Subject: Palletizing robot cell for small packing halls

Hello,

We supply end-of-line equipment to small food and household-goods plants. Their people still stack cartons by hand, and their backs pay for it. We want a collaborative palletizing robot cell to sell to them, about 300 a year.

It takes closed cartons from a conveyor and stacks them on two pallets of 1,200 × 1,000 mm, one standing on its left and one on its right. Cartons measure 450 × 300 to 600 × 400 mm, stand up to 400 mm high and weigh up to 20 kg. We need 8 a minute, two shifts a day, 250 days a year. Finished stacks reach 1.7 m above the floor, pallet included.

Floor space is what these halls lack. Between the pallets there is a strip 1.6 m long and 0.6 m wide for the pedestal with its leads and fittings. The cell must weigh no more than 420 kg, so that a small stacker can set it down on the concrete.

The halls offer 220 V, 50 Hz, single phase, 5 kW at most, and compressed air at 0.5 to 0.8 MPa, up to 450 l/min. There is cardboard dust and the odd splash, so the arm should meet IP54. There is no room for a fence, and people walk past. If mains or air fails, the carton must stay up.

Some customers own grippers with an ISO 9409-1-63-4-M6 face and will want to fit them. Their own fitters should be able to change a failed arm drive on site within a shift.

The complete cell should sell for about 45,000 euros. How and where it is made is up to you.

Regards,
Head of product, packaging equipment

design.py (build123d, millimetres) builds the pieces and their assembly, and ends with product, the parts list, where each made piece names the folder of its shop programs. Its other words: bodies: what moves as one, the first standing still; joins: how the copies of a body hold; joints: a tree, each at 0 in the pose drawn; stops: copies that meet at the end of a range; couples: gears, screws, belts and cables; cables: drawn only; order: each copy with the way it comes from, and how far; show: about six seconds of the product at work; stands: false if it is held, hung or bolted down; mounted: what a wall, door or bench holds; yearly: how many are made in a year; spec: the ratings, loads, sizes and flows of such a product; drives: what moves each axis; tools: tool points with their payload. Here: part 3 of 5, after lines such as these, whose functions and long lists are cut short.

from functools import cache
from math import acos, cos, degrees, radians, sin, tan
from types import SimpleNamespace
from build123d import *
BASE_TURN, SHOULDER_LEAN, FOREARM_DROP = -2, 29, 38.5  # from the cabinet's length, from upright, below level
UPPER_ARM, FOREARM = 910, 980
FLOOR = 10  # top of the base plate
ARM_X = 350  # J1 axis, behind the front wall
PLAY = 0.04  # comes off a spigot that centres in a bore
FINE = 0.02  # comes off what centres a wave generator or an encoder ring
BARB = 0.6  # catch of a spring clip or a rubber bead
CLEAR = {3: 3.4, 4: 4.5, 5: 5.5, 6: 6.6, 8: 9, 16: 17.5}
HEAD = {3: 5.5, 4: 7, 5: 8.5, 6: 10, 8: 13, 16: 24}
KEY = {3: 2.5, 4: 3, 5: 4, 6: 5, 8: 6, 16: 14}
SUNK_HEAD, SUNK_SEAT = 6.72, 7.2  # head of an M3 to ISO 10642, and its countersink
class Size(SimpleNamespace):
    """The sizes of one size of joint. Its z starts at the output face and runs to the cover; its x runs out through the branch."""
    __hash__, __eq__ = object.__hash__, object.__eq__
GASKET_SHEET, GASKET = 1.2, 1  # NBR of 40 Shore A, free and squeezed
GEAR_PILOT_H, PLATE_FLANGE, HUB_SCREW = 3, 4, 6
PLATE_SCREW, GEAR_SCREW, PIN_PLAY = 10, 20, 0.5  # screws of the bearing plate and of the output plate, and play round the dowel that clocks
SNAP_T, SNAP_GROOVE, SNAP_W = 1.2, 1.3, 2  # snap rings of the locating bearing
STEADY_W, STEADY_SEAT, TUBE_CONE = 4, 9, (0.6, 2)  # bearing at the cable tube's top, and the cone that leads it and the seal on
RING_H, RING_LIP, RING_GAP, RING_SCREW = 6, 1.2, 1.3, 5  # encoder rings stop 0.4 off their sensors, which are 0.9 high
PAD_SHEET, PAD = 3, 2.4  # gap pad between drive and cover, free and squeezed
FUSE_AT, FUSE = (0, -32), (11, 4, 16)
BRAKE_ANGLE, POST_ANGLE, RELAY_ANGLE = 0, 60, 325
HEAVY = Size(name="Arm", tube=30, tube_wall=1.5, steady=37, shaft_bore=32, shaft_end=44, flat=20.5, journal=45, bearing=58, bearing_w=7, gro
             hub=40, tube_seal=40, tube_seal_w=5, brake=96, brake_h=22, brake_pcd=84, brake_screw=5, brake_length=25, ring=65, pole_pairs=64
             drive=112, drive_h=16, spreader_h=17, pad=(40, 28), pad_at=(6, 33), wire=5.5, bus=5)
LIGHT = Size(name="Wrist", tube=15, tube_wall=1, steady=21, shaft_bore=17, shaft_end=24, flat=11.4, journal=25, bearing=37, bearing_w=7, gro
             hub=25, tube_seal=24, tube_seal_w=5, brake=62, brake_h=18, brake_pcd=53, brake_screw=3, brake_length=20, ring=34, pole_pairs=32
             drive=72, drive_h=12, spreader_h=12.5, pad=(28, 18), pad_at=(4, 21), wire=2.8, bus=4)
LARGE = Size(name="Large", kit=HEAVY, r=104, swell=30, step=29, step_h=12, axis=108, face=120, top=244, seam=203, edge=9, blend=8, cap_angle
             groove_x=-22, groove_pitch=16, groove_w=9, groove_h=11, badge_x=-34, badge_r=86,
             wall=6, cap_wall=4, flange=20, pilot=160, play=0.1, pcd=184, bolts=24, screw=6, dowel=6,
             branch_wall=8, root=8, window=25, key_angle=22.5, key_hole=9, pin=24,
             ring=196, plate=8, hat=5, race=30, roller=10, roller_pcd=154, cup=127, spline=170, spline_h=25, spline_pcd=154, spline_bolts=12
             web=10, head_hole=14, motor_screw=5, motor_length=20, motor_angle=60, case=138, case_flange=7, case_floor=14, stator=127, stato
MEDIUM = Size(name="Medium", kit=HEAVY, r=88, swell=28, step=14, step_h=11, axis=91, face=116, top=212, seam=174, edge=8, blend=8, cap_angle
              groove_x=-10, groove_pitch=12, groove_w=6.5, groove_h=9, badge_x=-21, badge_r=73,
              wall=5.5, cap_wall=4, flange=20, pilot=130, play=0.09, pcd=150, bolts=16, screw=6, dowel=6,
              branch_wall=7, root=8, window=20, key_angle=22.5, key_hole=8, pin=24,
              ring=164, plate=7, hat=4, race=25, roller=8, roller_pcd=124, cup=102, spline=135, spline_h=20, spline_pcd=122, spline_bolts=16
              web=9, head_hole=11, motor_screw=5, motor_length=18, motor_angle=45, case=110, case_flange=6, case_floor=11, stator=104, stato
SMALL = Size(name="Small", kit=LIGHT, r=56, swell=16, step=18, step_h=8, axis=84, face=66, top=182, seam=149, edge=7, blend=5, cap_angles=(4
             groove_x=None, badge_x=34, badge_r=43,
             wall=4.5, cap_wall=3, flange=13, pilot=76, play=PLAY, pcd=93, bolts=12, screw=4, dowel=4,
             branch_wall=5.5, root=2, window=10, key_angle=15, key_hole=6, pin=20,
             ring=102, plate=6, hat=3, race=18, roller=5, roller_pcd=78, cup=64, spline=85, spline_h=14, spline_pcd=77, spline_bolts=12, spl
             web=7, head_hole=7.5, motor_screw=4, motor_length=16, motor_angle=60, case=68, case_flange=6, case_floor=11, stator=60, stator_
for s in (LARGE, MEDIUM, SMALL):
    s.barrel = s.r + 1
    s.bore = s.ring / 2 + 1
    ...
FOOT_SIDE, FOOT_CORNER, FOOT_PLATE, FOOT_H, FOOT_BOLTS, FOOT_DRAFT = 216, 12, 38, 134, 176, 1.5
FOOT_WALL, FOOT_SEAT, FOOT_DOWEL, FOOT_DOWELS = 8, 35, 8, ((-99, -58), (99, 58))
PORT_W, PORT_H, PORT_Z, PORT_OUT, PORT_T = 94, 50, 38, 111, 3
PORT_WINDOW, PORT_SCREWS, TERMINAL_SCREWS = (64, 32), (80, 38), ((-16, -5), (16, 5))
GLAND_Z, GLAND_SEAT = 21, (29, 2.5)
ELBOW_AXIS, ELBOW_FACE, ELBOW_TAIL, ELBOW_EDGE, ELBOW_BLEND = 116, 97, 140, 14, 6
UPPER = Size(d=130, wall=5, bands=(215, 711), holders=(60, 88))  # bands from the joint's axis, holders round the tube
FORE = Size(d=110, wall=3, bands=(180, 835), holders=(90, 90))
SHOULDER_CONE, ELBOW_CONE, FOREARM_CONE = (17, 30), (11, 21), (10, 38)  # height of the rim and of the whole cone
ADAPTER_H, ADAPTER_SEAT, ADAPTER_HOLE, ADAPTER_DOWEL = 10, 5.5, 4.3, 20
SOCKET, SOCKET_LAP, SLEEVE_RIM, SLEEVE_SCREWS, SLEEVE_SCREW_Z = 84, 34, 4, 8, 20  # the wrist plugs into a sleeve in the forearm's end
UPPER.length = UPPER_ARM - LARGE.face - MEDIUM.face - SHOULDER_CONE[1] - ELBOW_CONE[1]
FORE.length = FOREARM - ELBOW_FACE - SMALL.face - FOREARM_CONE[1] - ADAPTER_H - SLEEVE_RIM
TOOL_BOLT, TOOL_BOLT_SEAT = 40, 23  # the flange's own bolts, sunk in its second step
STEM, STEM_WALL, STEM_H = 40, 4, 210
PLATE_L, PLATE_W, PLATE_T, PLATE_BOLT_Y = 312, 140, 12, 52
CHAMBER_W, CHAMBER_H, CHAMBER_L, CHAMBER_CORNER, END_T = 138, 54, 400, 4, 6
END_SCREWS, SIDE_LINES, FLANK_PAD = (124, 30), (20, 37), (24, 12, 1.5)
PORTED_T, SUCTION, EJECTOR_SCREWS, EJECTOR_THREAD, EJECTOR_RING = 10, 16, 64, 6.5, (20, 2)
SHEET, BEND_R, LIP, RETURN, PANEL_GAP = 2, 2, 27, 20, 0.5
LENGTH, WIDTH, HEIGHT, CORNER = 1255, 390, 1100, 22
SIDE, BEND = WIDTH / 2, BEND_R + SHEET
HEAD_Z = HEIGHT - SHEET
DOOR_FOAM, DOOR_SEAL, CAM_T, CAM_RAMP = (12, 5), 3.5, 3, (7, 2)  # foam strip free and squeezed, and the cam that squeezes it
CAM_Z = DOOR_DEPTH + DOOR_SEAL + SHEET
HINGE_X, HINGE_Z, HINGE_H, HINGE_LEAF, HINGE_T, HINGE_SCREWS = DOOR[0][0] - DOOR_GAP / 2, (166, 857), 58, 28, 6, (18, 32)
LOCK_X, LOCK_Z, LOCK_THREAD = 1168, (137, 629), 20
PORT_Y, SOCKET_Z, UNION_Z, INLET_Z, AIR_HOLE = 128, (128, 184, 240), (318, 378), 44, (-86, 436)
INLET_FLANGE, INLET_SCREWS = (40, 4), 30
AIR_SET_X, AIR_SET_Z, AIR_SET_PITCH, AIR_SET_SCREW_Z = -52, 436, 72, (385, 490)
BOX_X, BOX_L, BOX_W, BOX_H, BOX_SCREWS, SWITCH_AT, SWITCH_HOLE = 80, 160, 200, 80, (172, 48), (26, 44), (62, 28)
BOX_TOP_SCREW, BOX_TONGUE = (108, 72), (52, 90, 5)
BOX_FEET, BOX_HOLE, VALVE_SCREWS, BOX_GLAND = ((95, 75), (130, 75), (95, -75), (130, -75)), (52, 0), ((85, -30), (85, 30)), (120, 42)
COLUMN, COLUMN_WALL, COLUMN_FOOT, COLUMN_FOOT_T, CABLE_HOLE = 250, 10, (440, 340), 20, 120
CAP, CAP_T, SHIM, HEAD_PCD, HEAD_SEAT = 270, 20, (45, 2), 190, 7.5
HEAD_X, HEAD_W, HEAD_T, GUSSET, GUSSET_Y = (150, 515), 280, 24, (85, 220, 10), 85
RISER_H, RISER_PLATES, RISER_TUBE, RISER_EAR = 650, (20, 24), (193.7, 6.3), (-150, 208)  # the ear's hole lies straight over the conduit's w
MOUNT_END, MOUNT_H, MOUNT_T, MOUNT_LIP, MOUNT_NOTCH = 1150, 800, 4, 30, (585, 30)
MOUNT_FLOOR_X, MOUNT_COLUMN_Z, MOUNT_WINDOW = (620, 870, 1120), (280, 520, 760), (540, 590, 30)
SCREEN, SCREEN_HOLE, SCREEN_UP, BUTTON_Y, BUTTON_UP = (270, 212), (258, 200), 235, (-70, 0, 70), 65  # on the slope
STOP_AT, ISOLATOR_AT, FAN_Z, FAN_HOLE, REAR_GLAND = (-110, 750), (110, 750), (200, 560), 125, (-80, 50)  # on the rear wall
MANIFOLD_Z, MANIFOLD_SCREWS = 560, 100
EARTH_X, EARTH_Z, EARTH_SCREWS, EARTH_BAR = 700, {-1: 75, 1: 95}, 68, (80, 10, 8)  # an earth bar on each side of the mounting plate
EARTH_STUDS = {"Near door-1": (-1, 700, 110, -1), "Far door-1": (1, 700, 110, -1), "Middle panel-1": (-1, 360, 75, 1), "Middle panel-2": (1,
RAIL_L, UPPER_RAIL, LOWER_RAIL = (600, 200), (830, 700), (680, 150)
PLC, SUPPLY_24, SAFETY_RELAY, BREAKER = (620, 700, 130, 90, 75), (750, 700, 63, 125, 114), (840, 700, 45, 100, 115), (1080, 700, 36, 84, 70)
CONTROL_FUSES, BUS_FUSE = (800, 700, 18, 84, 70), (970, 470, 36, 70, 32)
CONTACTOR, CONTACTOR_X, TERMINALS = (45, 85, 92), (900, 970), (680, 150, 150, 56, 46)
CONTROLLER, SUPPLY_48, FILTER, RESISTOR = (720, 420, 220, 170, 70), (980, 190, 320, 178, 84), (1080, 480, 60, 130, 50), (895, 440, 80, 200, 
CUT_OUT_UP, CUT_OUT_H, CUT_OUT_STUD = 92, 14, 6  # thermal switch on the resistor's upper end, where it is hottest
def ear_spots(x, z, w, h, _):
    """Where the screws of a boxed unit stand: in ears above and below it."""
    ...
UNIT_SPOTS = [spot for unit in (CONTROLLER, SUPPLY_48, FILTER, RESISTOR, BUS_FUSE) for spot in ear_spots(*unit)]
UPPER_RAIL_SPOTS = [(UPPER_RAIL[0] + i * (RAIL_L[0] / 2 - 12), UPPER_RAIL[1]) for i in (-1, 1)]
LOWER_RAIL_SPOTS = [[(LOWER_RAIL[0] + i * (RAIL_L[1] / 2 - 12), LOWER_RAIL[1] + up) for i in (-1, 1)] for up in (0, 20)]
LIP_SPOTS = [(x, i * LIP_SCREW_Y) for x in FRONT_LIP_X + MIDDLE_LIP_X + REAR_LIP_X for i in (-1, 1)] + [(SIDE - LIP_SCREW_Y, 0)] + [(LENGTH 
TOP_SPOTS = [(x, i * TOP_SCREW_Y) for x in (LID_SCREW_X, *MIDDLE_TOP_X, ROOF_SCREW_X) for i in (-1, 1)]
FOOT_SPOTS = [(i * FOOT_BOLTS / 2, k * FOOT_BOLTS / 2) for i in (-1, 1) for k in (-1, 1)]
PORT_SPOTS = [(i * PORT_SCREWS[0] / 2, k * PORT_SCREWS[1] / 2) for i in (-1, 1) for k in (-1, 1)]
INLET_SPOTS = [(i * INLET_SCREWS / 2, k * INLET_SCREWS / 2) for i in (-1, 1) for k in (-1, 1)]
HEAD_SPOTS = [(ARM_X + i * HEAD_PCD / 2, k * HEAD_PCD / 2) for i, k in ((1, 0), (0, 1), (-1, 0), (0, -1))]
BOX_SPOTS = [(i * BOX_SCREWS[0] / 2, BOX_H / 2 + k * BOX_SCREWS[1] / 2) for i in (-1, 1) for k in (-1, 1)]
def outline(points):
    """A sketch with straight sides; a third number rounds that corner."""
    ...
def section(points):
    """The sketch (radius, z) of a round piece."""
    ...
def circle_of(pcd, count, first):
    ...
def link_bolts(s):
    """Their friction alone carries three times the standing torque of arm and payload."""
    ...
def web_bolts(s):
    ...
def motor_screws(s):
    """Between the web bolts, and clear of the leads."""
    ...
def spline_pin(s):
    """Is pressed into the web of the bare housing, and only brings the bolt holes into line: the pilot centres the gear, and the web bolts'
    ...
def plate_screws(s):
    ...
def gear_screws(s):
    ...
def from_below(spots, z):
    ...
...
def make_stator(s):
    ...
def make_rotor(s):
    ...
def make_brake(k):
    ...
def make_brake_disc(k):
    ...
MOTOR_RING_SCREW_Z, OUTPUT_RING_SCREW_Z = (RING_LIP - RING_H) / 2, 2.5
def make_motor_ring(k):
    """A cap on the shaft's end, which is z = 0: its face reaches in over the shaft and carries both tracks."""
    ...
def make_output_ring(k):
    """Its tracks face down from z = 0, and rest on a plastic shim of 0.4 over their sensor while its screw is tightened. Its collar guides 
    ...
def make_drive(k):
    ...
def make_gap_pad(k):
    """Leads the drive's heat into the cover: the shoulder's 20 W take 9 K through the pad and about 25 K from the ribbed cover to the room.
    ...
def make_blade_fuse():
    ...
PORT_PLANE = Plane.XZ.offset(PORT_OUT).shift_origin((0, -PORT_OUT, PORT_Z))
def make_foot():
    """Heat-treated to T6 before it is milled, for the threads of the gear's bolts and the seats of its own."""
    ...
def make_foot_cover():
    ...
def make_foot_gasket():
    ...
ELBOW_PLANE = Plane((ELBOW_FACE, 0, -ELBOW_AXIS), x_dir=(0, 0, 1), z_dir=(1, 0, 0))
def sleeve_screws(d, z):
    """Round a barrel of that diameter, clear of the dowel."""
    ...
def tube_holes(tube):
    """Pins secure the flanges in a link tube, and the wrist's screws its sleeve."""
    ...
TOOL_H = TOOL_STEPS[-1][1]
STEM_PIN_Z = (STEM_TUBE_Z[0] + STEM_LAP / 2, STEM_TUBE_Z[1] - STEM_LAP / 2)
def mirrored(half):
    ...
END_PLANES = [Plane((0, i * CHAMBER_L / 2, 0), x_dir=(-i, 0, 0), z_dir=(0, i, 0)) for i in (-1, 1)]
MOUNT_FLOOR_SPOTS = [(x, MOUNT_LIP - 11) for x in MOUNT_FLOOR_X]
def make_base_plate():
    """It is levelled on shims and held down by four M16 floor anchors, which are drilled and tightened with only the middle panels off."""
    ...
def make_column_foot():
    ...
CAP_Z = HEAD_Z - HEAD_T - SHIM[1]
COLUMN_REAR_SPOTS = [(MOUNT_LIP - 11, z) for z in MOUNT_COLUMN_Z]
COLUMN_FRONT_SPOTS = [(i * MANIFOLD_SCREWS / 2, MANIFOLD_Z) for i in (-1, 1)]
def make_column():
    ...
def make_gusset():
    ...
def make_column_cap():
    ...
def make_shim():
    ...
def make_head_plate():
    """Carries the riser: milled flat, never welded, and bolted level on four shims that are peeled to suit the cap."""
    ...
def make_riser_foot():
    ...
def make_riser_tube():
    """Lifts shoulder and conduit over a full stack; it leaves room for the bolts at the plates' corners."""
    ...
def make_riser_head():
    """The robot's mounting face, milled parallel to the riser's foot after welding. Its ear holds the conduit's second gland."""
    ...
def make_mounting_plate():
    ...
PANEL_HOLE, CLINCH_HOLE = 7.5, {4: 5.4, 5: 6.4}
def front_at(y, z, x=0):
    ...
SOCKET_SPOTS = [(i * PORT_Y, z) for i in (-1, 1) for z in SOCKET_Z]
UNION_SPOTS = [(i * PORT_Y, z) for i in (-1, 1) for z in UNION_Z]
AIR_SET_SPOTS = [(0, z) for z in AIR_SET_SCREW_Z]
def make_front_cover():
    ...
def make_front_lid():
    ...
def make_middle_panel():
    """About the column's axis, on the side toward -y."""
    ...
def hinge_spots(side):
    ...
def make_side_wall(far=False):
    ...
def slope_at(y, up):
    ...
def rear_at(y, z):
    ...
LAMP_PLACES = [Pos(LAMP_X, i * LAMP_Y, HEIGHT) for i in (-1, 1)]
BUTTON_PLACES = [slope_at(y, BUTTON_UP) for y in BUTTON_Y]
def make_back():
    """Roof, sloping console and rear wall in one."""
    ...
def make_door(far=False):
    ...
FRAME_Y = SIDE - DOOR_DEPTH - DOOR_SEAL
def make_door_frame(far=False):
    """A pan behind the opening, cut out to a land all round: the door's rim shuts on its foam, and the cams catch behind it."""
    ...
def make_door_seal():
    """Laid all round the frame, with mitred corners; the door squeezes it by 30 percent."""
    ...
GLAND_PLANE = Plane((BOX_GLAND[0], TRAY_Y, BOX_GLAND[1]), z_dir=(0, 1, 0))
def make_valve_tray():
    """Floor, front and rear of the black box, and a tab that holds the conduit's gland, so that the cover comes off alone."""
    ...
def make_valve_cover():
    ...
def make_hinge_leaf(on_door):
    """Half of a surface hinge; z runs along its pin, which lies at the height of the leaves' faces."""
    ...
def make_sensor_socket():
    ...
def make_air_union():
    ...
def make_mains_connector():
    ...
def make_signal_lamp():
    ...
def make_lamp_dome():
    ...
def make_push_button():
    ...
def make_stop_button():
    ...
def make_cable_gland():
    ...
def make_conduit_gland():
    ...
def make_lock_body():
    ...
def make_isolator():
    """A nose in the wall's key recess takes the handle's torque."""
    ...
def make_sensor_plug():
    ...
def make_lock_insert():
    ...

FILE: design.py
@cache
def make_lock_cam():
    """A ramp of 16 degrees along each edge of its tongue draws in a door that stands up to 2 ajar on its foam."""
    wide, (run, fall) = 18, CAM_RAMP
    with BuildPart() as cam:
        with BuildSketch(Plane.XY.offset(-CAM_Z)):
            with Locations((11, 0)):
                RectangleRounded(42, wide, 6)
            Rectangle(8.05, 8.05, mode=Mode.SUBTRACT)
        extrude(amount=-CAM_T)
        for i in (-1, 1):
            extrude(Plane.YZ.offset(10) * outline([(i * (wide / 2 - run), -CAM_Z), (i * wide / 2, -CAM_Z), (i * wide / 2, -CAM_Z - fall)]), amount=25, mode=Mode.SUBTRACT)
    return cam.part


@cache
def make_grommet(hole, t, way):
    r = hole / 2
    with BuildPart() as grommet:
        revolve(section([(way / 2, 2), (r + 2.8, 2), (r + 2.8, 0), (r, 0), (r, -t), (r + 1, -t), (r - 0.2, -t - 3), (way / 2, -t - 3)]))
    return grommet.part


@cache
def make_air_set():
    """Filter-regulator and lubricator with their bracket and elbows; x to the wall, z up, the ports along y. Their insides are one bore."""
    y, wall = AIR_SET_PITCH / 2, -AIR_SET_X
    with BuildPart() as bodies:
        with BuildSketch(Plane.XY.offset(-38)), GridLocations(0, AIR_SET_PITCH, 1, 2):
            RectangleRounded(54, 58, 5)
        extrude(amount=62)
        Box(44, AIR_SET_PITCH, 40)
        with Locations((wall / 2, AIR_SET_SPOTS[0][0], 0)):
            Box(wall, 14, 30)
        with Locations((wall, AIR_SET_SPOTS[0][0], sum(AIR_SET_SCREW_Z) / 2 - AIR_SET_Z)):
            Box(4, 18, AIR_SET_SCREW_Z[1] - AIR_SET_SCREW_Z[0] + 18, align=(Align.MAX, Align.CENTER, Align.CENTER))
        with Locations((0, -y, 24)):  # sight dome
            Cylinder(9, 26, align=BASE)
        Cylinder(8, 2 * -AIR_HOLE[0] + 16, rotation=(90, 0, 0))
        with Locations((0, y + 48, 0)):  # shut-off sleeve
            Cylinder(15, 34, rotation=(90, 0, 0))
        with Locations((0, y + 76, 0)):  # inlet elbow
            Cylinder(9, 40, rotation=(90, 0, 0))
            with Locations((0, 18, -9)):
                Cylinder(10.5, 42, align=BASE)
        with Locations((-8, AIR_HOLE[0], 0)):  # outlet elbow
            Cylinder(9, 32, rotation=(0, 90, 0), align=BASE)
        with Locations(*[Plane((wall - 4, v, z - AIR_SET_Z), z_dir=(-1, 0, 0)) for v, z in AIR_SET_SPOTS]):
            bore(CLEAR[5], 4)
        with Locations((0, AIR_HOLE[0], 0)):  # the air's way from inlet to outlet
            Cylinder(4.5, y + 94 - AIR_HOLE[0], rotation=(-90, 0, 0), align=BASE, mode=Mode.SUBTRACT)
            Cylinder(4.4, 24, rotation=(0, 90, 0), align=BASE, mode=Mode.SUBTRACT)
        with Locations((0, y + 94, 33)):
            bore(8.8, 33)
    return bodies.part


@cache
def make_air_bowl():
    with BuildPart() as bowl:
        revolve(section([(0, -38), (25, -38), (25, -62), (23.5, -62), (23.5, -142, 9), (0, -142)]))
        with Locations((0, 0, -88)), PolarLocations(24, 2, 125, 220):  # sight slots
            Box(8, 9, 68, mode=Mode.SUBTRACT)
        with Locations((-24, 0, -53)):  # latch
            Box(8, 20, 22)
    return bowl.part


@cache
def make_air_drain():
    with BuildPart() as drain:
        revolve(section([(0, -142), (10, -142), (10, -156), (6, -156), (6, -164), (0, -164)]))
    return drain.part


@cache
def make_air_knob():
    with BuildPart() as knob:
        revolve(section([(0, 24), (27, 24), (27, 36), (19, 38), (19, 54), (20.5, 54), (19.5, 92, 3), (0, 92)]))
        with Locations((0, 0, 58)), PolarLocations(21, 12):  # flutes
            Cylinder(2.2, 34, align=BASE, mode=Mode.SUBTRACT)
    return knob.part


@cache
def make_air_face(gauge):
    with BuildPart() as plate:
        Box(46, 52, 4, align=BASE)
        if gauge:
            with Locations((0, 4, 0)):
                Cylinder(14, 7, align=BASE)
    return plate.part


@cache
def make_manifold():
    """Six ways behind a non-return valve, with a pressure switch, on the column's front."""
    with BuildPart() as block:
        Box(MANIFOLD_SCREWS + 20, 30, 24, align=BASE)
        with Locations((30, 15, 12)):
            Cylinder(9, 30, rotation=(-90, 0, 0), align=BASE)
        with Locations((0, 0, 24)), GridLocations(MANIFOLD_SCREWS, 0, 2, 1):
            bore(CLEAR[6], 24)
    return block.part


@cache
def make_valves():
    """Vacuum and blow-off valves on one sub-base."""
    with BuildPart() as valves:
        Box(84, 76, 12, align=BASE)
        with GridLocations(0, 22, 1, 2):
            Box(70, 19, 50, align=BASE)
        with Locations(*[(0, y, 12) for _, y in VALVE_SCREWS]):
            bore(CLEAR[5], 12)
            bore(HEAD[5] + 1, 6)
    return valves.part


def panel_body(hole, depth):
    """The part of a unit that goes through its cut-out, with a spring clip on two sides that catches behind the sheet."""
    w, h = hole[0] / 2 - 0.1, hole[1] - 0.2
    Box(2 * w, h, depth, align=HUNG)
    for i in (-1, 1):
        extrude(Plane.XZ * outline([(i * w, -SHEET - 0.05), (i * (w + BARB), -SHEET - 0.05), (i * w, -SHEET - 4)]), amount=h / 6, both=True)
        with Locations((i * (w - 1.75), 0, -1)):
            Box(1.5, h, depth, align=HUNG, mode=Mode.SUBTRACT)


@cache
def make_vacuum_switch():
    with BuildPart() as switch:
        Box(SWITCH_HOLE[0] + 8, SWITCH_HOLE[1] + 6, 7, align=BASE)
        panel_body(SWITCH_HOLE, 32)
        with Locations((-15, 0, 7)):
            Box(28, 22, 1.5, align=HUNG, mode=Mode.SUBTRACT)
        with Locations((17, 0, 7)), GridLocations(0, 9, 1, 3):
            Box(12, 5, 1, align=BASE)
    return switch.part


@cache
def make_screen():
    with BuildPart() as screen:
        with BuildSketch():
            RectangleRounded(*SCREEN, 6)
        extrude(amount=6)
        panel_body(SCREEN_HOLE, 34)
        with Locations((0, 0, 6)):
            Box(222, 150, 1, align=HUNG, mode=Mode.SUBTRACT)
    return screen.part


@cache
def make_louvre(depth):
    with BuildPart() as louvre:
        Box(FAN_HOLE + 24, FAN_HOLE + 24, 7, align=BASE)
        panel_body((FAN_HOLE, FAN_HOLE), depth)
        with Locations((0, 0, 7)), GridLocations(0, 13, 1, 9):
            Box(FAN_HOLE - 12, 8, 10, align=HUNG, mode=Mode.SUBTRACT)
        with Locations((0, 0, -3)):
            bore(FAN_HOLE - 8, depth)
    return louvre.part


RAIL_W, RAIL_H = 35, 7.5  # EN 60715 top-hat rail


@cache
def make_rail(length):
    with BuildPart() as rail:
        extrude(Plane.YZ * outline(mirrored([(13.5, 0), (13.5, RAIL_H - 1), (RAIL_W / 2, RAIL_H - 1), (RAIL_W / 2, RAIL_H), (12.5, RAIL_H), (12.5, 1)])), amount=length / 2, both=True)
        with Locations((0, 0, 1)), GridLocations(length - 24, 0, 2, 1):
            bore(CLEAR[4], 1)
    return rail.part


@cache
def make_rail_unit(w, h, d):
    """Switchgear that clips onto the rail, with a stepped row of terminals above and below."""
    with BuildPart() as unit:
        extrude(Plane.YZ * outline(mirrored([(RAIL_W / 2, RAIL_H), (RAIL_W / 2, RAIL_H - 1.05), (RAIL_W / 2 - BARB, RAIL_H - 1.05), (RAIL_W / 2 + 0.5, 3), (h / 2, 3), (h / 2, 0.7 * d), (h / 2 - 14, 0.7 * d), (h / 2 - 14, d)])), amount=w / 2, both=True)
        with Locations((0, 0, 0.7 * d)), GridLocations(11, h - 14, int(w // 11), 2):
            bore(5, 4)
    return unit.part


@cache
def make_boxed_unit(w, h, d):
    """A unit in a finned case with screw ears."""
    with BuildPart() as unit:
        Box(w, h, d, align=BASE)
        Box(w, h + 30, 2, align=BASE)
        with Locations((0, 0, d)), GridLocations(12, 0, int(w // 12) - 1, 1):
            Box(5, h - 30, 4, align=HUNG, mode=Mode.SUBTRACT)
        with Locations(*[(x, y, 2) for x, y in ear_spots(0, 0, w, h, d)]):
            bore(CLEAR[4], 2)
    return unit.part


@cache
def make_resistor():
    with BuildPart() as resistor:
        add(make_boxed_unit(*RESISTOR[2:]))
        with Locations((0, CUT_OUT_UP, RESISTOR[4])):
            bore(4, CUT_OUT_STUD + 2)
    return resistor.part


@cache
def make_thermal_switch():
    """A bimetal disc in a hexagon on a stud, with a shrouded plug."""
    with BuildPart() as switch:
        extrude(hexagon(14), amount=4)
        Cylinder(6.5, CUT_OUT_H, align=BASE)
        Cylinder(2, CUT_OUT_STUD, align=HUNG)
    return switch.part


@cache
def make_earth_bar():
    with BuildPart() as bar:
        Box(*EARTH_BAR, align=BASE)
        with Locations((0, 0, EARTH_BAR[2])), GridLocations(EARTH_SCREWS, 0, 2, 1):
            bore(CLEAR[4], EARTH_BAR[2])
    return bar.part


@cache
def make_weld_stud():
    with BuildPart() as stud:
        revolve(section([(0, 0), (6.5, 0), (6.5, 1), (3, 1), (3, 10), (0, 10)]))
    return stud.part


@cache
def make_earth_lug():
    with BuildPart() as lug:
        Cylinder(6, 1, align=BASE)
        Box(12, 5, 1, align=(Align.MAX, Align.CENTER, Align.MIN))
        with Locations((-14, 0, 3)):
            Box(10, 6, 6)
        Cylinder(3.2, 1, align=BASE, mode=Mode.SUBTRACT)
    return lug.part


@cache
def make_foot_terminals():
    with BuildPart() as block:
        Box(46, 22, 36, align=HUNG)
        with Locations(*TERMINAL_SCREWS):
            bore(3, 8)
    return block.part


# ================================================================ standard parts
@cache
def make_cap_screw(d, length):
    with BuildPart() as screw:
        revolve(section([(0, -length), (0.4 * d, -length), (d / 2, 0.1 * d - length), (d / 2, 0), (HEAD[d] / 2, 0), (HEAD[d] / 2, 0.9 * d), (HEAD[d] / 2 - 0.1 * d, d), (0, d)]))
        extrude(hexagon(KEY[d], d), amount=-0.55 * d, mode=Mode.SUBTRACT)
    return screw.part


@cache
def make_button_screw(d, length):
    head, high = 1.9 * d, 0.55 * d
    with BuildPart() as screw:
        revolve(section([(0, -length), (0.4 * d, -length), (d / 2, 0.1 * d - length), (d / 2, 0), (head / 2, 0), (head / 2, 0.15 * high), (0.45 * head, 0.45 * high), (0.34 * head, 0.8 * high), (0.22 * head, high), (0, high)]))
        extrude(hexagon(KEY.get(d - 1, 2), high), amount=-0.3 * d, mode=Mode.SUBTRACT)
    return screw.part


@cache
def make_sunk_screw(length):
    with BuildPart() as screw:
        revolve(section([(0, -length), (1.2, -length), (1.5, 0.3 - length), (1.5, 1.5 - SUNK_HEAD / 2), (SUNK_HEAD / 2, 0), (0, 0)]))
        extrude(hexagon(2), amount=-1.1, mode=Mode.SUBTRACT)
    return screw.part


@cache
def make_set_screw(d, length):
    with BuildPart() as screw:
        revolve(section([(0, -length), (d / 3, -length), (d / 2, d / 6 - length), (d / 2, 0), (0, 0)]))
        extrude(hexagon(d / 2), amount=-2 * d / 3, mode=Mode.SUBTRACT)
    return screw.part


@cache
def make_o_ring(hole, cord):
    with BuildPart() as ring:
        Torus((hole + cord) / 2, cord / 2)
    return ring.part


@cache
def make_dowel(d, length):
    with BuildPart() as pin:
        Cylinder(d / 2, length, align=BASE)
        chamfer(pin.edges().filter_by(GeomType.CIRCLE), 0.1 * d)
    return pin.part


@cache
def make_diamond_pin(d, length):
    """Its upper half is relieved on both sides along x, so it only clocks."""
    with BuildPart() as pin:
        add(make_dowel(d, length))
        for i in (-1, 1):
            extrude(Plane.XY.offset(length / 2) * outline([(i * 1.2, -d / 2), (i * 0.35 * d, 0), (i * 1.2, d / 2), (i * d, d / 2), (i * d, -d / 2)]), amount=length / 2, mode=Mode.SUBTRACT)
    return pin.part


@cache
def make_nut(d, flats, high):
    with BuildPart() as nut:
        extrude(hexagon(flats), amount=high)
        Cylinder(d / 2, high, align=BASE, mode=Mode.SUBTRACT)
    return nut.part


@cache
def make_clinch_nut(d, body):
    with BuildPart() as nut:
        revolve(section([(d / 2, -0.9), (CLINCH_HOLE[d] / 2, -0.9), (CLINCH_HOLE[d] / 2, 0), (body / 2, 0), (body / 2, 2), (d / 2, 2)]))
    return nut.part


# ================================================================ where things stand
CABINET = Pos(0, 0, FLOOR)
RISER = CABINET * Pos(ARM_X, 0, HEAD_Z)
FOOT = RISER * Pos(0, 0, RISER_H)
BOX = CABINET * Pos(BOX_X, 0, HEIGHT)
FLIP = Rot(180, 0, 0)

ELBOW_BEND = 90 - SHOULDER_LEAN + FOREARM_DROP


def joint(name, size, at, out, body, out_body, ratio):
    """at: the housing's place, on body; out: the output's place, on out_body."""
    return Size(name=name, size=size, at=at, out=out, branch=at * branch_plane(size).location, body=body, out_body=out_body, ratio=ratio)


J1 = joint("base", LARGE, FOOT * Pos(0, 0, FOOT_H) * Rot(0, 0, BASE_TURN - 90), FOOT * Pos(0, 0, FOOT_H), "turret", "pedestal", 120)
J2 = joint("shoulder", LARGE, J1.branch * Rot(0, 0, SHOULDER_LEAN), J1.branch, "upper arm", "turret", 160)
at = J2.at * Pos(UPPER_ARM, 0, LARGE.axis - MEDIUM.axis) * Rot(0, 0, 180)
J3 = joint("elbow", MEDIUM, at, at * Rot(0, 0, ELBOW_BEND - 180), "upper arm", "forearm", -160)
at = J3.out * Pos(FOREARM, 0, SMALL.axis - ELBOW_AXIS) * Rot(0, 180, 0)
J4 = joint("wrist pitch", SMALL, at, at * Rot(0, 0, FOREARM_DROP - 90), "forearm", "wrist", -120)
at = J4.out * branch_plane(SMALL).location.inverse()
J5 = joint("tool turn", SMALL, at, at * Rot(0, 0, -90), "wrist", "gripper", -50)
LARGE.joints, MEDIUM.joints, SMALL.joints, HEAVY.joints, LIGHT.joints = [J1, J2], [J3], [J4, J5], [J1, J2, J3], [J4, J5]
JOINTS = [J1, J2, J3, J4, J5]

FOREARM_ROOT = J3.out * ELBOW_PLANE.location
UPPER.at, FORE.at = J2.branch * Pos(0, 0, SHOULDER_CONE[1]), FOREARM_ROOT * Pos(0, 0, FOREARM_CONE[1])
for tube, root, face in ((UPPER, J2.branch, LARGE.face), (FORE, FOREARM_ROOT, ELBOW_FACE)):
    tube.clamps = [root * Pos(0, 0, z - face) * Rot(0, 0, turn) for z, turn in zip(tube.bands, tube.holders)]
TUBE_PINS = [tube.at * hole.location * Pos(0, 0, -10) for tube, count in ((UPPER, 2), (FORE, 1)) for hole in tube_holes(tube)[:count]]
SLEEVE = J4.branch * Pos(0, 0, ADAPTER_H)
SLEEVE_HOLES = [SLEEVE * hole.location for hole in sleeve_screws(FORE.d, SLEEVE_SCREW_Z)]
DIAMOND_PIN = FOOT * Plane((*FOOT_DOWELS[1], -10), x_dir=(*FOOT_DOWELS[1], 0), z_dir=(0, 0, 1)).location
STEM_HEAD = J5.out * Pos(0, 0, -TOOL_H)
GRIPPER = STEM_HEAD * Pos(0, 0, -STEM_H)
CHAMBERS = [GRIPPER * Pos(i * CHAMBER_W / 2, 0, -PLATE_T - CHAMBER_H / 2) for i in (-1, 1)]
NEAR_ENDS, FAR_ENDS = ([chamber * end.location for chamber in CHAMBERS] for end in END_PLANES)
FLANK_PADS = [chamber * Plane((i * CHAMBER_W / 2, (CHAMBER_L - FLANK_PAD[0]) / 2, (CHAMBER_H - sum(SIDE_LINES)) / 2), x_dir=(0, 1, 0), z_dir=(i, 0, 0)).location for chamber, i in zip(CHAMBERS, (-1, 1))]
STEM_PINS = [GRIPPER * Plane((0, STEM / 2, z), z_dir=(0, -1, 0)).location for z in STEM_PIN_Z]
EJECTORS = [end * Pos(0, 0, GASKET + PORTED_T) for end in FAR_ENDS]
Y_FITTING = GRIPPER * Pos(166, 110, 42) * Rot(0, 14, -35)
AIR_SET = CABINET * Pos(AIR_SET_X, 0, AIR_SET_Z)
MANIFOLD = CABINET * front_at(0, MANIFOLD_Z, ARM_X - COLUMN / 2)
FOOT_PORT = FOOT * PORT_PLANE.offset(GASKET).location
FOOT_GLAND = FOOT * Plane((FOOT_SIDE / 2 - GLAND_SEAT[1], 0, GLAND_Z), z_dir=(1, 0, 0)).location
BOX_OUTLET = BOX * GLAND_PLANE.location
RISER_OUTLET = FOOT * Pos(*RISER_EAR, -RISER_PLATES[1]) * FLIP


def on_side(side, x, z):
    return CABINET * Plane((x, side * SIDE, z), x_dir=(1, 0, 0), z_dir=(0, side, 0)).location


def on_plate(x, z, far=False):
    return CABINET * Plane((x, MOUNT_T * far, z), x_dir=(1, 0, 0), z_dir=(0, 1 if far else -1, 0)).location


CUT_OUT = on_plate(*RESISTOR[:2]) * Pos(0, CUT_OUT_UP, RESISTOR[4])
EARTH_BARS = [on_plate(EARTH_X, z, side > 0) for side, z in EARTH_Z.items()]
STUDS = [CABINET * Plane((x, side * (SIDE - SHEET), z), x_dir=(-lead, 0, 0), z_dir=(0, -side, 0)).location for side, x, z, lead in EARTH_STUDS.values()]
HINGES = [CABINET * Pos(HINGE_X, side * (SIDE + HINGE_T), z) * Rot(90 + 90 * side, 0, 0) for side in (-1, 1) for z in HINGE_Z]
HINGE_HOLES = [on_side(side, x, z) for side in (-1, 1) for leaf in (-1, 1) for x, z in hinge_spots(leaf)]
LOCKS = [on_side(side, LOCK_X, z) for side in (-1, 1) for z in LOCK_Z]
SOCKETS, UNIONS = ([CABINET * front_at(y, z) for y, z in spots] for spots in (SOCKET_SPOTS, UNION_SPOTS))
INLET, AIR_SET_HOLES = CABINET * front_at(PORT_Y, INLET_Z), [CABINET * front_at(y, z) for y, z in AIR_SET_SPOTS]
LAMPS, BUTTONS = [CABINET * p for p in LAMP_PLACES], [CABINET * p for p in BUTTON_PLACES]
STOP_BUTTON, ISOLATOR, CABINET_GLAND = (CABINET * rear_at(*p) for p in (STOP_AT, ISOLATOR_AT, REAR_GLAND))
BEHIND = Pos(0, 0, -SHEET) * FLIP  # a nut behind a panel
SUNK = Pos(0, 0, (SUNK_HEAD - SUNK_SEAT) / 2)  # a screw in its countersink
SQUEEZED = Pos(0, 0, (GASKET - GASKET_SHEET) / 2)  # a gasket between its two faces


def spots_at(spots, z):
    return [Pos(x, y, z) for x, y in spots]


def with_housing(joints, places=lambda s: [Pos()]):
    """Places in each of these joints; places takes the joint's size."""
    return [j.at * p for j in joints for p in places(j.size)]


def with_output(joints, places=lambda s: [Pos()]):
    return [j.out * p for j in joints for p in places(j.size)]


def rotor_bearings(s):
    return [Pos(0, 0, s.front_z), Pos(0, 0, s.rear_z)]


def tube_bearing(s):
    return [Pos(0, 0, s.shaft_top - STEADY_SEAT)]


def motor_ring(s):
    """Its screw bears on the round side of the shaft."""
    return [Pos(0, 0, s.shaft_top) * Rot(0, 0, 180)]


def output_ring(s):
    """Its screw points to the swelling, where the housing's rim is lowest."""
    return [Pos(0, 0, s.tube_top - RING_H) * Rot(0, 0, 180)]


def ring_screws(s):
    return [ring[0] * Plane((seat / 2 + RING_SCREW, 0, z), z_dir=(1, 0, 0)).location
            for ring, seat, z in ((motor_ring(s), s.kit.shaft_end - PLAY, MOTOR_RING_SCREW_Z), (output_ring(s), s.kit.tube - FINE, OUTPUT_RING_SCREW_Z))]


def hub_screw(s):
    return [Plane((s.kit.flat - PLAY + HUB_SCREW, 0, s.hub_screw_z), z_dir=(1, 0, 0)).location]


def spline_dowel(s):
    return [Pos(*spline_pin(s), s.web_z - s.dowel)]


def gap_pad(s):
    return [Pos(*s.kit.pad_at, s.drive_z + s.kit.spreader_h + PAD / 2)]


def link_dowel(s):
    return [Pos(0, s.pcd / 2, -s.dowel)]


def cover_screws(s):
    return [Pos(*seat) for seat in screw_seats(s)]


if __name__ == "__main__":
    assembly = Compound(children=[
        CABINET * make_base_plate(),  # Base plate-1
        CABINET * make_column_foot(),  # Column foot-1
        CABINET * Pos(ARM_X, 0, 0) * make_column(),  # Column-1
        *[CABINET * Pos(ARM_X, 0, COLUMN_FOOT_T) * Rot(0, 0, turn) * Pos(COLUMN / 2, i * GUSSET_Y, 0) * Rot(90, 0, 0) * make_gusset() for turn in (0, 180) for i in (-1, 1)],  # Gusset
        CABINET * Pos(0, 0, CAP_Z) * make_column_cap(),  # Column cap-1
        *[CABINET * at * make_shim() for at in spots_at(HEAD_SPOTS, CAP_Z)],  # Levelling shim
        CABINET * Pos(0, 0, HEAD_Z) * make_head_plate(),  # Head plate-1
        *[CABINET * at * make_cap_screw(16, 30) for at in spots_at(HEAD_SPOTS, HEAD_Z - HEAD_T + HEAD_SEAT)],  # Head bolt
        RISER * make_riser_foot(),  # Riser foot-1
        RISER * make_riser_tube(),  # Riser tube-1
        FOOT * make_riser_head(),  # Riser head-1
        *[RISER * at * make_cap_screw(16, 40) for at in spots_at(FOOT_SPOTS, RISER_PLATES[0])],  # Riser bolt
        CABINET * make_mounting_plate(),  # Mounting plate-1
        *[at * make_cap_screw(6, 12) for at in spots_at(MOUNT_FLOOR_SPOTS, FLOOR + MOUNT_T) + [CABINET * Plane((ARM_X + COLUMN / 2 + MOUNT_T, y, z), z_dir=(1, 0, 0)).location for y, z in COLUMN_REAR_SPOTS]],  # Mounting screw
        on_plate(*UPPER_RAIL) * make_rail(RAIL_L[0]),  # Long rail-1
        *[at * make_rail(RAIL_L[1]) for at in (on_plate(*LOWER_RAIL), on_plate(LOWER_RAIL[0], LOWER_RAIL[1] + 20, True))],  # Short rail
        *[at * Pos(0, 0, 1) * make_cap_screw(4, 6) for at in [on_plate(*p) for p in UPPER_RAIL_SPOTS + LOWER_RAIL_SPOTS[0]] + [on_plate(*p, True) for p in LOWER_RAIL_SPOTS[1]]],  # Rail screw
        on_plate(*PLC[:2]) * make_rail_unit(*PLC[2:]),  # PLC-1
        on_plate(*SUPPLY_24[:2]) * make_rail_unit(*SUPPLY_24[2:]),  # Control supply-1
        on_plate(*CONTROL_FUSES[:2]) * make_rail_unit(*CONTROL_FUSES[2:]),  # Control fuses-1
        on_plate(*SAFETY_RELAY[:2]) * make_rail_unit(*SAFETY_RELAY[2:]),  # Safety relay-1
        on_plate(*BREAKER[:2]) * make_rail_unit(*BREAKER[2:]),  # Breaker-1
        *[at * make_rail_unit(*CONTACTOR) for at in [on_plate(x, UPPER_RAIL[1]) for x in CONTACTOR_X]],  # Contactor
        *[at * make_rail_unit(*TERMINALS[2:]) for at in (on_plate(*LOWER_RAIL), on_plate(LOWER_RAIL[0], LOWER_RAIL[1] + 20, True))],  # Terminal row
        on_plate(*CONTROLLER[:2]) * make_boxed_unit(*CONTROLLER[2:]),  # Motion controller-1
        on_plate(*SUPPLY_48[:2]) * make_boxed_unit(*SUPPLY_48[2:]),  # Motor supply-1
        on_plate(*BUS_FUSE[:2]) * make_boxed_unit(*BUS_FUSE[2:]),  # Bus fuse-1
        on_plate(*FILTER[:2]) * make_boxed_unit(*FILTER[2:]),  # Mains filter-1
        on_plate(*RESISTOR[:2]) * make_resistor(),  # Braking resistor-1
        CUT_OUT * make_thermal_switch(),  # Thermal switch-1
        *[at * Pos(0, 0, 2) * make_cap_screw(4, 6) for at in [on_plate(*p) for p in UNIT_SPOTS]],  # Unit screw
        *[at * make_earth_bar() for at in EARTH_BARS],  # Earth bar
        *[bar * Pos(i * EARTH_SCREWS / 2, 0, EARTH_BAR[2]) * make_cap_screw(4, 12) for bar in EARTH_BARS for i in (-1, 1)],  # Earth screw
        *[at * make_weld_stud() for at in STUDS],  # Earth stud
        *[at * Pos(0, 0, 1) * make_earth_lug() for at in STUDS],  # Earth lug
        *[at * Pos(0, 0, 2) * make_nut(6, 10, 5.2) for at in STUDS],  # Earth nut
        on_plate(*MOUNT_WINDOW[:2]) * make_grommet(MOUNT_WINDOW[2], MOUNT_T, 20),  # Plate grommet-1
        MANIFOLD * make_manifold(),  # Air manifold-1
        *[MANIFOLD * at * make_cap_screw(6, 35) for at in spots_at([(y, 0) for y, _ in COLUMN_FRONT_SPOTS], 24)],  # Manifold screw
        CABINET * make_front_cover(),  # Front cover-1
        CABINET * Pos(0, 0, HEAD_Z) * make_front_lid(),  # Front lid-1
        *[CABINET * Pos(ARM_X, 0, 0) * at * make_middle_panel() for at in (Rot(0, 0, 0), Rot(0, 0, 180))],  # Middle panel
        CABINET * make_side_wall(),  # Near wall-1
        CABINET * make_side_wall(True),  # Far wall-1
        CABINET * make_back(),  # Back-1
        CABINET * make_door_frame(),  # Near door frame-1
        CABINET * make_door_frame(True),  # Far door frame-1
        *[CABINET * Pos(0, side * (FRAME_Y + DOOR_FOAM[1] / 2), 0) * make_door_seal() for side in (-1, 1)],  # Door seal
        CABINET * make_door(),  # Near door-1
        CABINET * make_door(True),  # Far door-1
        *[at * make_cap_screw(6, 10) for at in spots_at(LIP_SPOTS, FLOOR + SHEET)],  # Lip screw
        *[at * make_cap_screw(5, 12) for at in spots_at(TOP_SPOTS, FLOOR + HEIGHT)],  # Top screw
        *[at * make_hinge_leaf(False) for at in HINGES],  # Wall leaf
        *[at * make_hinge_leaf(True) for at in HINGES],  # Door leaf
        *[at * BEHIND * make_clinch_nut(5, 8.7) for at in HINGE_HOLES + AIR_SET_HOLES],  # Clinch nut
        *[at * Pos(0, 0, 3) * make_button_screw(5, 8) for at in HINGE_HOLES],  # Hinge screw
        *[at * make_lock_body() for at in LOCKS],  # Lock body
        *[at * make_lock_insert() for at in LOCKS],  # Lock insert
        *[at * make_lock_cam() for at in LOCKS],  # Lock cam
        *[at * Pos(0, 0, -CAM_Z - CAM_T) * FLIP * make_button_screw(5, 8) for at in LOCKS],  # Cam screw
        *[at * BEHIND * make_nut(20, 30, 10) for at in LOCKS + [CABINET_GLAND]],  # Nut M20
        *[at * make_sensor_socket() for at in SOCKETS],  # Sensor socket
        SOCKETS[3] * make_sensor_plug(),  # Sensor plug-1
        *[at * make_air_union() for at in UNIONS],  # Air union
        *[at * BEHIND * make_nut(16, 24, 8) for at in SOCKETS + UNIONS],  # Nut M16
        INLET * make_mains_connector(),  # Mains connector-1
        *[INLET * at * make_button_screw(4, 12) for at in spots_at(INLET_SPOTS, INLET_FLANGE[1])],  # Inlet screw
        *[INLET * at * BEHIND * make_nut(4, 7, 3.2) for at in spots_at(INLET_SPOTS, 0)],  # Inlet nut
        *[at * make_signal_lamp() for at in LAMPS],  # Signal lamp
        *[at * make_lamp_dome() for at in LAMPS],  # Lamp dome
        *[at * make_push_button() for at in BUTTONS],  # Push button
        STOP_BUTTON * make_stop_button(),  # Stop button-1
        ISOLATOR * make_isolator(),  # Isolator-1
        *[at * BEHIND * make_nut(22, 27, 6) for at in [*LAMPS, *BUTTONS, STOP_BUTTON, ISOLATOR]],  # Nut M22
        *[at * make_cable_gland() for at in (CABINET_GLAND, FOOT_GLAND)],  # Cable gland
        CABINET * slope_at(0, SCREEN_UP) * make_screen(),  # Touch screen-1
        CABINET * rear_at(0, FAN_Z[0]) * make_louvre(60),  # Filter fan-1
        CABINET * rear_at(0, FAN_Z[1]) * make_louvre(20),  # Outlet filter-1
        CABINET * front_at(*AIR_HOLE) * make_grommet(22.4, SHEET, 13),  # Grommet-1
        AIR_SET * make_air_set(),  # Air set-1
        *[AIR_SET * at * make_air_bowl() for at in spots_at([(0, AIR_SET_PITCH / 2), (0, -AIR_SET_PITCH / 2)], 0)],  # Air bowl
        AIR_SET * Pos(0, AIR_SET_PITCH / 2, 0) * make_air_knob(),  # Regulator knob-1
        AIR_SET * Pos(0, AIR_SET_PITCH / 2, 0) * make_air_drain(),  # Filter drain-1
        AIR_SET * front_at(AIR_SET_PITCH / 2, -7, -27) * make_air_face(True),  # Air gauge-1
        AIR_SET * front_at(-AIR_SET_PITCH / 2, -7, -27) * make_air_face(False),  # Lubricator face-1
        *[at * Pos(0, 0, 4) * make_cap_screw(5, 8) for at in AIR_SET_HOLES],  # Air set screw
        BOX * make_valve_tray(),  # Valve tray-1
        BOX * make_valve_cover(),  # Valve cover-1
        *[BOX * at * make_cap_screw(5, 14) for at in spots_at(BOX_FEET, SHEET)],  # Tray screw
        BOX * Pos(VALVE_SCREWS[0][0], 0, SHEET) * make_valves(),  # Valve block-1
        *[BOX * at * make_cap_screw(5, 20) for at in spots_at(VALVE_SCREWS, SHEET + 6)],  # Valve screw
        BOX * front_at(*SWITCH_AT) * make_vacuum_switch(),  # Vacuum switch-1
        *[BOX * at * BEHIND * make_clinch_nut(4, 7.9) for at in [front_at(y, z, SHEET) for y, z in BOX_SPOTS] + [Pos(*BOX_TOP_SCREW, BOX_H - SHEET)]],  # Box nut
        *[BOX * at * make_button_screw(4, 6) for at in [front_at(y, z) for y, z in BOX_SPOTS] + [Pos(*BOX_TOP_SCREW, BOX_H)]],  # Box screw
        *[at * make_conduit_gland() for at in (BOX_OUTLET, RISER_OUTLET)],  # Conduit gland
        BOX_OUTLET * BEHIND * make_nut(32, 36, 6),  # Nut M32-1
        FOOT * make_foot(),  # Foot-1
        FOOT * Pos(*FOOT_DOWELS[0], -10) * make_dowel(FOOT_DOWEL, 20),  # Foot dowel-1
        DIAMOND_PIN * make_diamond_pin(FOOT_DOWEL, 20),  # Diamond pin-1
        *[FOOT * at * make_cap_screw(16, 55) for at in spots_at(FOOT_SPOTS, FOOT_SEAT)],  # Foot bolt
        FOOT * PORT_PLANE.location * SQUEEZED * make_foot_gasket(),  # Foot gasket-1
        FOOT_PORT * make_foot_cover(),  # Foot cover-1
        FOOT_PORT * make_foot_terminals(),  # Foot terminals-1
        *[FOOT_PORT * at * make_button_screw(3, 8) for at in spots_at(TERMINAL_SCREWS, PORT_T)],  # Terminal screw
        *[FOOT_PORT * at * make_button_screw(4, 10) for at in spots_at(PORT_SPOTS, PORT_T)],  # Foot cover screw
        *[at * make_housing(LARGE) for at in with_housing(LARGE.joints)],  # Large housing
        *[at * make_cover(LARGE) for at in with_housing(LARGE.joints)],  # Large cover
        *[at * make_wiper(LARGE) for at in with_housing(LARGE.joints)],  # Large wiper
        *[at * make_bearing_plate(LARGE) for at in with_housing(LARGE.joints)],  # Large bearing plate
        *[at * make_motor_case(LARGE) for at in with_housing(LARGE.joints)],  # Large motor case
        *[at * make_rotor_shaft(LARGE) for at in with_housing(LARGE.joints)],  # Large rotor shaft
        *[at * make_stator(LARGE) for at in with_housing(LARGE.joints)],  # Large stator
        *[at * make_rotor(LARGE) for at in with_housing(LARGE.joints)],  # Large rotor
        *[at * make_cover_gasket(LARGE) for at in with_housing(LARGE.joints, lambda s: [seam_plane(s).location * SQUEEZED])],  # Large gasket
        *[at * make_output_plate(LARGE) for at in with_output(LARGE.joints)],  # Large output plate
        *[at * make_cable_tube(LARGE) for at in with_output(LARGE.joints)],  # Large cable tube
        *[at * make_tube_liner(LARGE) for at in with_output(LARGE.joints)],  # Large tube liner
        *[at * make_circular_spline(LARGE) for at in with_housing([J1])],  # Large circular spline
        *[at * make_inner_ring(LARGE) for at in with_housing([J1])],  # Large inner ring
        *[at * make_wave_generator(LARGE) for at in with_housing([J1])],  # Large wave generator
        *[at * make_flexspline(LARGE) for at in with_output([J1])],  # Large flexspline
        *[at * make_outer_ring(LARGE) for at in with_output([J1])],  # Large outer ring
        *[at * make_circular_spline(LARGE) for at in with_housing([J2])],  # Shoulder circular spline
        *[at * make_inner_ring(LARGE) for at in with_housing([J2])],  # Shoulder inner ring
        *[at * make_wave_generator(LARGE) for at in with_housing([J2])],  # Shoulder wave generator
        *[at * make_flexspline(LARGE) for at in with_output([J2])],  # Shoulder flexspline
        *[at * make_outer_ring(LARGE) for at in with_output([J2])],  # Shoulder outer ring
        *[at * make_dowel(LARGE.dowel, 2 * LARGE.dowel) for at in with_output(LARGE.joints, link_dowel)],  # Large dowel
        *[at * make_cap_screw(LARGE.screw, LARGE.out_length) for at in with_output(LARGE.joints, lambda s: spots_at(link_bolts(s), s.race_z + s.race))],  # Large output bolt
        *[at * make_dowel(LARGE.dowel, LARGE.pin) for at in with_housing(LARGE.joints, spline_dowel)],  # Large spline dowel
        *[at * make_cap_screw(LARGE.spline_screw, LARGE.web_length) for at in with_housing(LARGE.joints, lambda s: spots_at(web_bolts(s), s.case_z))],  # Large web bolt
        *[at * make_cap_screw(LARGE.motor_screw, LARGE.motor_length) for at in with_housing(LARGE.joints, lambda s: spots_at(motor_screws(s), s.motor_z + s.case_flange))],  # Large motor screw
        *[at * make_housing(MEDIUM) for at in with_housing(MEDIUM.joints)],  # Medium housing
        *[at * make_cover(MEDIUM) for at in with_housing(MEDIUM.joints)],  # Medium cover
        *[at * make_wiper(MEDIUM) for at in with_housing(MEDIUM.joints)],  # Medium wiper
        *[at * make_bearing_plate(MEDIUM) for at in with_housing(MEDIUM.joints)],  # Medium bearing plate
        *[at * make_motor_case(MEDIUM) for at in with_housing(MEDIUM.joints)],  # Medium motor case
        *[at * make_rotor_shaft(MEDIUM) for at in with_housing(MEDIUM.joints)],  # Medium rotor shaft
        *[at * make_stator(MEDIUM) for at in with_housing(MEDIUM.joints)],  # Medium stator
        *[at * make_rotor(MEDIUM) for at in with_housing(MEDIUM.joints)],  # Medium rotor
        *[at * make_cover_gasket(MEDIUM) for at in with_housing(MEDIUM.joints, lambda s: [seam_plane(s).location * SQUEEZED])],  # Medium gasket
        *[at * make_output_plate(MEDIUM) for at in with_output(MEDIUM.joints)],  # Medium output plate
        *[at * make_cable_tube(MEDIUM) for at in with_output(MEDIUM.joints)],  # Medium cable tube
        *[at * make_tube_liner(MEDIUM) for at in with_output(MEDIUM.joints)],  # Medium tube liner
        *[at * make_circular_spline(MEDIUM) for at in with_housing(MEDIUM.joints)],  # Medium circular spline
        *[at * make_inner_ring(MEDIUM) for at in with_housing(MEDIUM.joints)],  # Medium inner ring
        *[at * make_wave_generator(MEDIUM) for at in with_housing(MEDIUM.joints)],  # Medium wave generator
        *[at * make_flexspline(MEDIUM) for at in with_output(MEDIUM.joints)],  # Medium flexspline
        *[at * make_outer_ring(MEDIUM) for at in with_output(MEDIUM.joints)],  # Medium outer ring
        *[at * make_dowel(MEDIUM.dowel, 2 * MEDIUM.dowel) for at in with_output(MEDIUM.joints, link_dowel)],  # Medium dowel
        *[at * make_cap_screw(MEDIUM.screw, MEDIUM.out_length) for at in with_output(MEDIUM.joints, lambda s: spots_at(link_bolts(s), s.race_z + s.race))],  # Medium output bolt
        *[at * make_dowel(MEDIUM.dowel, MEDIUM.pin) for at in with_housing(MEDIUM.joints, spline_dowel)],  # Medium spline dowel
        *[at * make_cap_screw(MEDIUM.spline_screw, MEDIUM.web_length) for at in with_housing(MEDIUM.joints, lambda s: spots_at(web_bolts(s), s.case_z))],  # Medium web bolt

        *[at * make_cap_screw(MEDIUM.motor_screw, MEDIUM.motor_length) for at in with_housing(MEDIUM.joints, lambda s: spots_at(motor_screws(s), s.motor_z + s.case_flange))],  # Medium motor screw
        *[at * make_housing(SMALL) for at in with_housing(SMALL.joints)],  # Small housing
        *[at * make_cover(SMALL) for at in with_housing(SMALL.joints)],  # Small cover
        *[at * make_wiper(SMALL) for at in with_housing(SMALL.joints)],  # Small wiper
        *[at * make_bearing_plate(SMALL) for at in with_housing(SMALL.joints)],  # Small bearing plate
        *[at * make_motor_case(SMALL) for at in with_housing(SMALL.joints)],  # Small motor case
        *[at * make_rotor_shaft(SMALL) for at in with_housing(SMALL.joints)],  # Small rotor shaft
        *[at * make_stator(SMALL) for at in with_housing(SMALL.joints)],  # Small stator
        *[at * make_rotor(SMALL) for at in with_housing(SMALL.joints)],  # Small rotor
        *[at * make_cover_gasket(SMALL) for at in with_housing(SMALL.joints, lambda s: [seam_plane(s).location * SQUEEZED])],  # Small gasket
        *[at * make_output_plate(SMALL) for at in with_output(SMALL.joints)],  # Small output plate
        *[at * make_cable_tube(SMALL) for at in with_output(SMALL.joints)],  # Small cable tube
        *[at * make_tube_liner(SMALL) for at in with_output(SMALL.joints)],  # Small tube liner
        *[at * make_circular_spline(SMALL) for at in with_housing([J4])],  # Small circular spline
        *[at * make_inner_ring(SMALL) for at in with_housing([J4])],  # Small inner ring
        *[at * make_wave_generator(SMALL) for at in with_housing([J4])],  # Small wave generator
        *[at * make_flexspline(SMALL) for at in with_output([J4])],  # Small flexspline
        *[at * make_outer_ring(SMALL) for at in with_output([J4])],  # Small outer ring
        *[at * make_circular_spline(SMALL) for at in with_housing([J5])],  # Tool circular spline
        *[at * make_inner_ring(SMALL) for at in with_housing([J5])],  # Tool inner ring
        *[at * make_wave_generator(SMALL) for at in with_housing([J5])],  # Tool wave generator
        *[at * make_flexspline(SMALL) for at in with_output([J5])],  # Tool flexspline
        *[at * make_outer_ring(SMALL, True) for at in with_output([J5])],  # Tool outer ring
        *[J5.out * at * make_cap_screw(SMALL.screw, TOOL_BOLT) for at in from_below(link_bolts(SMALL), -TOOL_BOLT_SEAT)],  # Tool output bolt
        *[at * make_dowel(SMALL.dowel, 2 * SMALL.dowel) for at in with_output(SMALL.joints, link_dowel)],  # Small dowel
        *[at * make_cap_screw(SMALL.screw, SMALL.out_length) for at in with_output([J4], lambda s: spots_at(link_bolts(s), s.race_z + s.race))],  # Small output bolt
        *[at * make_dowel(SMALL.dowel, SMALL.pin) for at in with_housing(SMALL.joints, spline_dowel)],  # Small spline dowel
        *[at * make_cap_screw(SMALL.spline_screw, SMALL.web_length) for at in with_housing(SMALL.joints, lambda s: spots_at(web_bolts(s), s.case_z))],  # Small web bolt
        *[at * make_cap_screw(SMALL.motor_screw, SMALL.motor_length) for at in with_housing(SMALL.joints, lambda s: spots_at(motor_screws(s), s.motor_z + s.case_flange))],  # Small motor screw
        *[at * make_lip_seal(HEAVY.tube, HEAVY.tube_seal, HEAVY.tube_seal_w) for at in with_housing(HEAVY.joints, lambda s: [Pos(0, 0, s.tube_seal_top)])],  # Arm tube seal
        *[at * make_lip_seal(HEAVY.journal, HEAVY.seal, HEAVY.seal_w) for at in with_housing(HEAVY.joints, lambda s: [Pos(0, 0, s.seal_top)])],  # Arm shaft seal
        *[at * make_bearing_inner(HEAVY.journal, HEAVY.bearing, HEAVY.bearing_w) for at in with_housing(HEAVY.joints, rotor_bearings)],  # Arm bearing inner
        *[at * make_bearing_outer(HEAVY.journal, HEAVY.bearing, HEAVY.bearing_w) for at in with_housing(HEAVY.joints, rotor_bearings)],  # Arm bearing outer
        *[at * make_snap_ring(HEAVY.bearing + 2 * HEAVY.groove - 2 * SNAP_W) for at in with_housing(HEAVY.joints, lambda s: [Pos(0, 0, s.rear_z - SNAP_T)])],  # Arm bore ring
        *[at * make_snap_ring(HEAVY.journal - 2 * HEAVY.groove) for at in with_housing(HEAVY.joints, lambda s: [Pos(0, 0, s.rear_z + s.kit.bearing_w) * Rot(0, 0, 10)])],  # Arm shaft ring
        *[at * make_wave_spring(HEAVY) for at in with_housing(HEAVY.joints, lambda s: [Pos(0, 0, s.front_z - 1)])],  # Arm wave spring
        *[at * make_bearing_inner(HEAVY.tube, HEAVY.steady, STEADY_W) for at in with_housing(HEAVY.joints, tube_bearing)],  # Arm tube bearing inner
        *[at * make_bearing_outer(HEAVY.tube, HEAVY.steady, STEADY_W) for at in with_housing(HEAVY.joints, tube_bearing)],  # Arm tube bearing outer
        *[at * make_brake(HEAVY) for at in with_housing(HEAVY.joints, lambda s: [Pos(0, 0, s.brake_z)])],  # Arm brake
        *[at * make_brake_disc(HEAVY) for at in with_housing(HEAVY.joints, lambda s: [Pos(0, 0, s.brake_z)])],  # Arm brake disc
        *[at * make_cap_screw(HEAVY.brake_screw, HEAVY.brake_length) for at in with_housing(HEAVY.joints, lambda s: spots_at(circle_of(s.kit.brake_pcd, 3, BRAKE_ANGLE), s.brake_top - s.kit.brake_screw))],  # Arm brake screw
        *[at * make_motor_ring(HEAVY) for at in with_housing(HEAVY.joints, motor_ring)],  # Arm motor encoder ring
        *[at * make_output_ring(HEAVY) for at in with_housing(HEAVY.joints, output_ring)],  # Arm output encoder ring
        *[at * make_encoder_board(HEAVY) for at in with_housing(HEAVY.joints, lambda s: [Pos(0, 0, s.board_z)])],  # Arm encoder board
        *[at * make_drive(HEAVY) for at in with_housing(HEAVY.joints, lambda s: [Pos(0, 0, s.drive_z)])],  # Arm servo drive
        *[at * make_gap_pad(HEAVY) for at in with_housing(HEAVY.joints, gap_pad)],  # Arm gap pad
        *[at * make_cap_screw(LARGE.cap_screw, LARGE.cap_length) for at in with_housing(HEAVY.joints, cover_screws)],  # Arm cover screw
        *[at * make_lip_seal(LIGHT.tube, LIGHT.tube_seal, LIGHT.tube_seal_w) for at in with_housing(LIGHT.joints, lambda s: [Pos(0, 0, s.tube_seal_top)])],  # Wrist tube seal
        *[at * make_lip_seal(LIGHT.journal, LIGHT.seal, LIGHT.seal_w) for at in with_housing(LIGHT.joints, lambda s: [Pos(0, 0, s.seal_top)])],  # Wrist shaft seal
        *[at * make_bearing_inner(LIGHT.journal, LIGHT.bearing, LIGHT.bearing_w) for at in with_housing(LIGHT.joints, rotor_bearings)],  # Wrist bearing inner
        *[at * make_bearing_outer(LIGHT.journal, LIGHT.bearing, LIGHT.bearing_w) for at in with_housing(LIGHT.joints, rotor_bearings)],  # Wrist bearing outer
        *[at * make_snap_ring(LIGHT.bearing + 2 * LIGHT.groove - 2 * SNAP_W) for at in with_housing(LIGHT.joints, lambda s: [Pos(0, 0, s.rear_z - SNAP_T)])],  # Wrist bore ring
        *[at * make_snap_ring(LIGHT.journal - 2 * LIGHT.groove) for at in with_housing(LIGHT.joints, lambda s: [Pos(0, 0, s.rear_z + s.kit.bearing_w) * Rot(0, 0, 10)])],  # Wrist shaft ring
        *[at * make_wave_spring(LIGHT) for at in with_housing(LIGHT.joints, lambda s: [Pos(0, 0, s.front_z - 1)])],  # Wrist wave spring
        *[at * make_bearing_inner(LIGHT.tube, LIGHT.steady, STEADY_W) for at in with_housing(LIGHT.joints, tube_bearing)],  # Wrist tube bearing inner
        *[at * make_bearing_outer(LIGHT.tube, LIGHT.steady, STEADY_W) for at in with_housing(LIGHT.joints, tube_bearing)],  # Wrist tube bearing outer
        *[at * make_brake(LIGHT) for at in with_housing(LIGHT.joints, lambda s: [Pos(0, 0, s.brake_z)])],  # Wrist brake
        *[at * make_brake_disc(LIGHT) for at in with_housing(LIGHT.joints, lambda s: [Pos(0, 0, s.brake_z)])],  # Wrist brake disc
        *[at * make_cap_screw(LIGHT.brake_screw, LIGHT.brake_length) for at in with_housing(LIGHT.joints, lambda s: spots_at(circle_of(s.kit.brake_pcd, 3, BRAKE_ANGLE), s.brake_top - s.kit.brake_screw))],  # Wrist brake screw
        *[at * make_motor_ring(LIGHT) for at in with_housing(LIGHT.joints, motor_ring)],  # Wrist motor encoder ring
        *[at * make_output_ring(LIGHT) for at in with_housing(LIGHT.joints, output_ring)],  # Wrist output encoder ring
        *[at * make_encoder_board(LIGHT) for at in with_housing(LIGHT.joints, lambda s: [Pos(0, 0, s.board_z)])],  # Wrist encoder board
        *[at * make_drive(LIGHT) for at in with_housing(LIGHT.joints, lambda s: [Pos(0, 0, s.drive_z)])],  # Wrist servo drive
        *[at * make_gap_pad(LIGHT) for at in with_housing(LIGHT.joints, gap_pad)],  # Wrist gap pad
        *[at * make_cap_screw(SMALL.cap_screw, SMALL.cap_length) for at in with_housing(LIGHT.joints, cover_screws)],  # Wrist cover screw
        *[at * make_set_screw(3, RING_SCREW) for at in with_housing(JOINTS, ring_screws)],  # Ring screw
        *[at * make_set_screw(4, HUB_SCREW) for at in with_housing(JOINTS, hub_screw)],  # Hub screw
        *[at * SUNK * make_sunk_screw(PLATE_SCREW) for at in with_housing(JOINTS, lambda s: from_below(plate_screws(s), s.case_z))],  # Plate screw
        *[at * SUNK * make_sunk_screw(GEAR_SCREW) for at in with_output(JOINTS, lambda s: from_below(gear_screws(s), 0))],  # Gear screw
        J3.at * Pos(*FUSE_AT, MEDIUM.drive_z + 2) * make_blade_fuse(),  # Wrist fuse-1
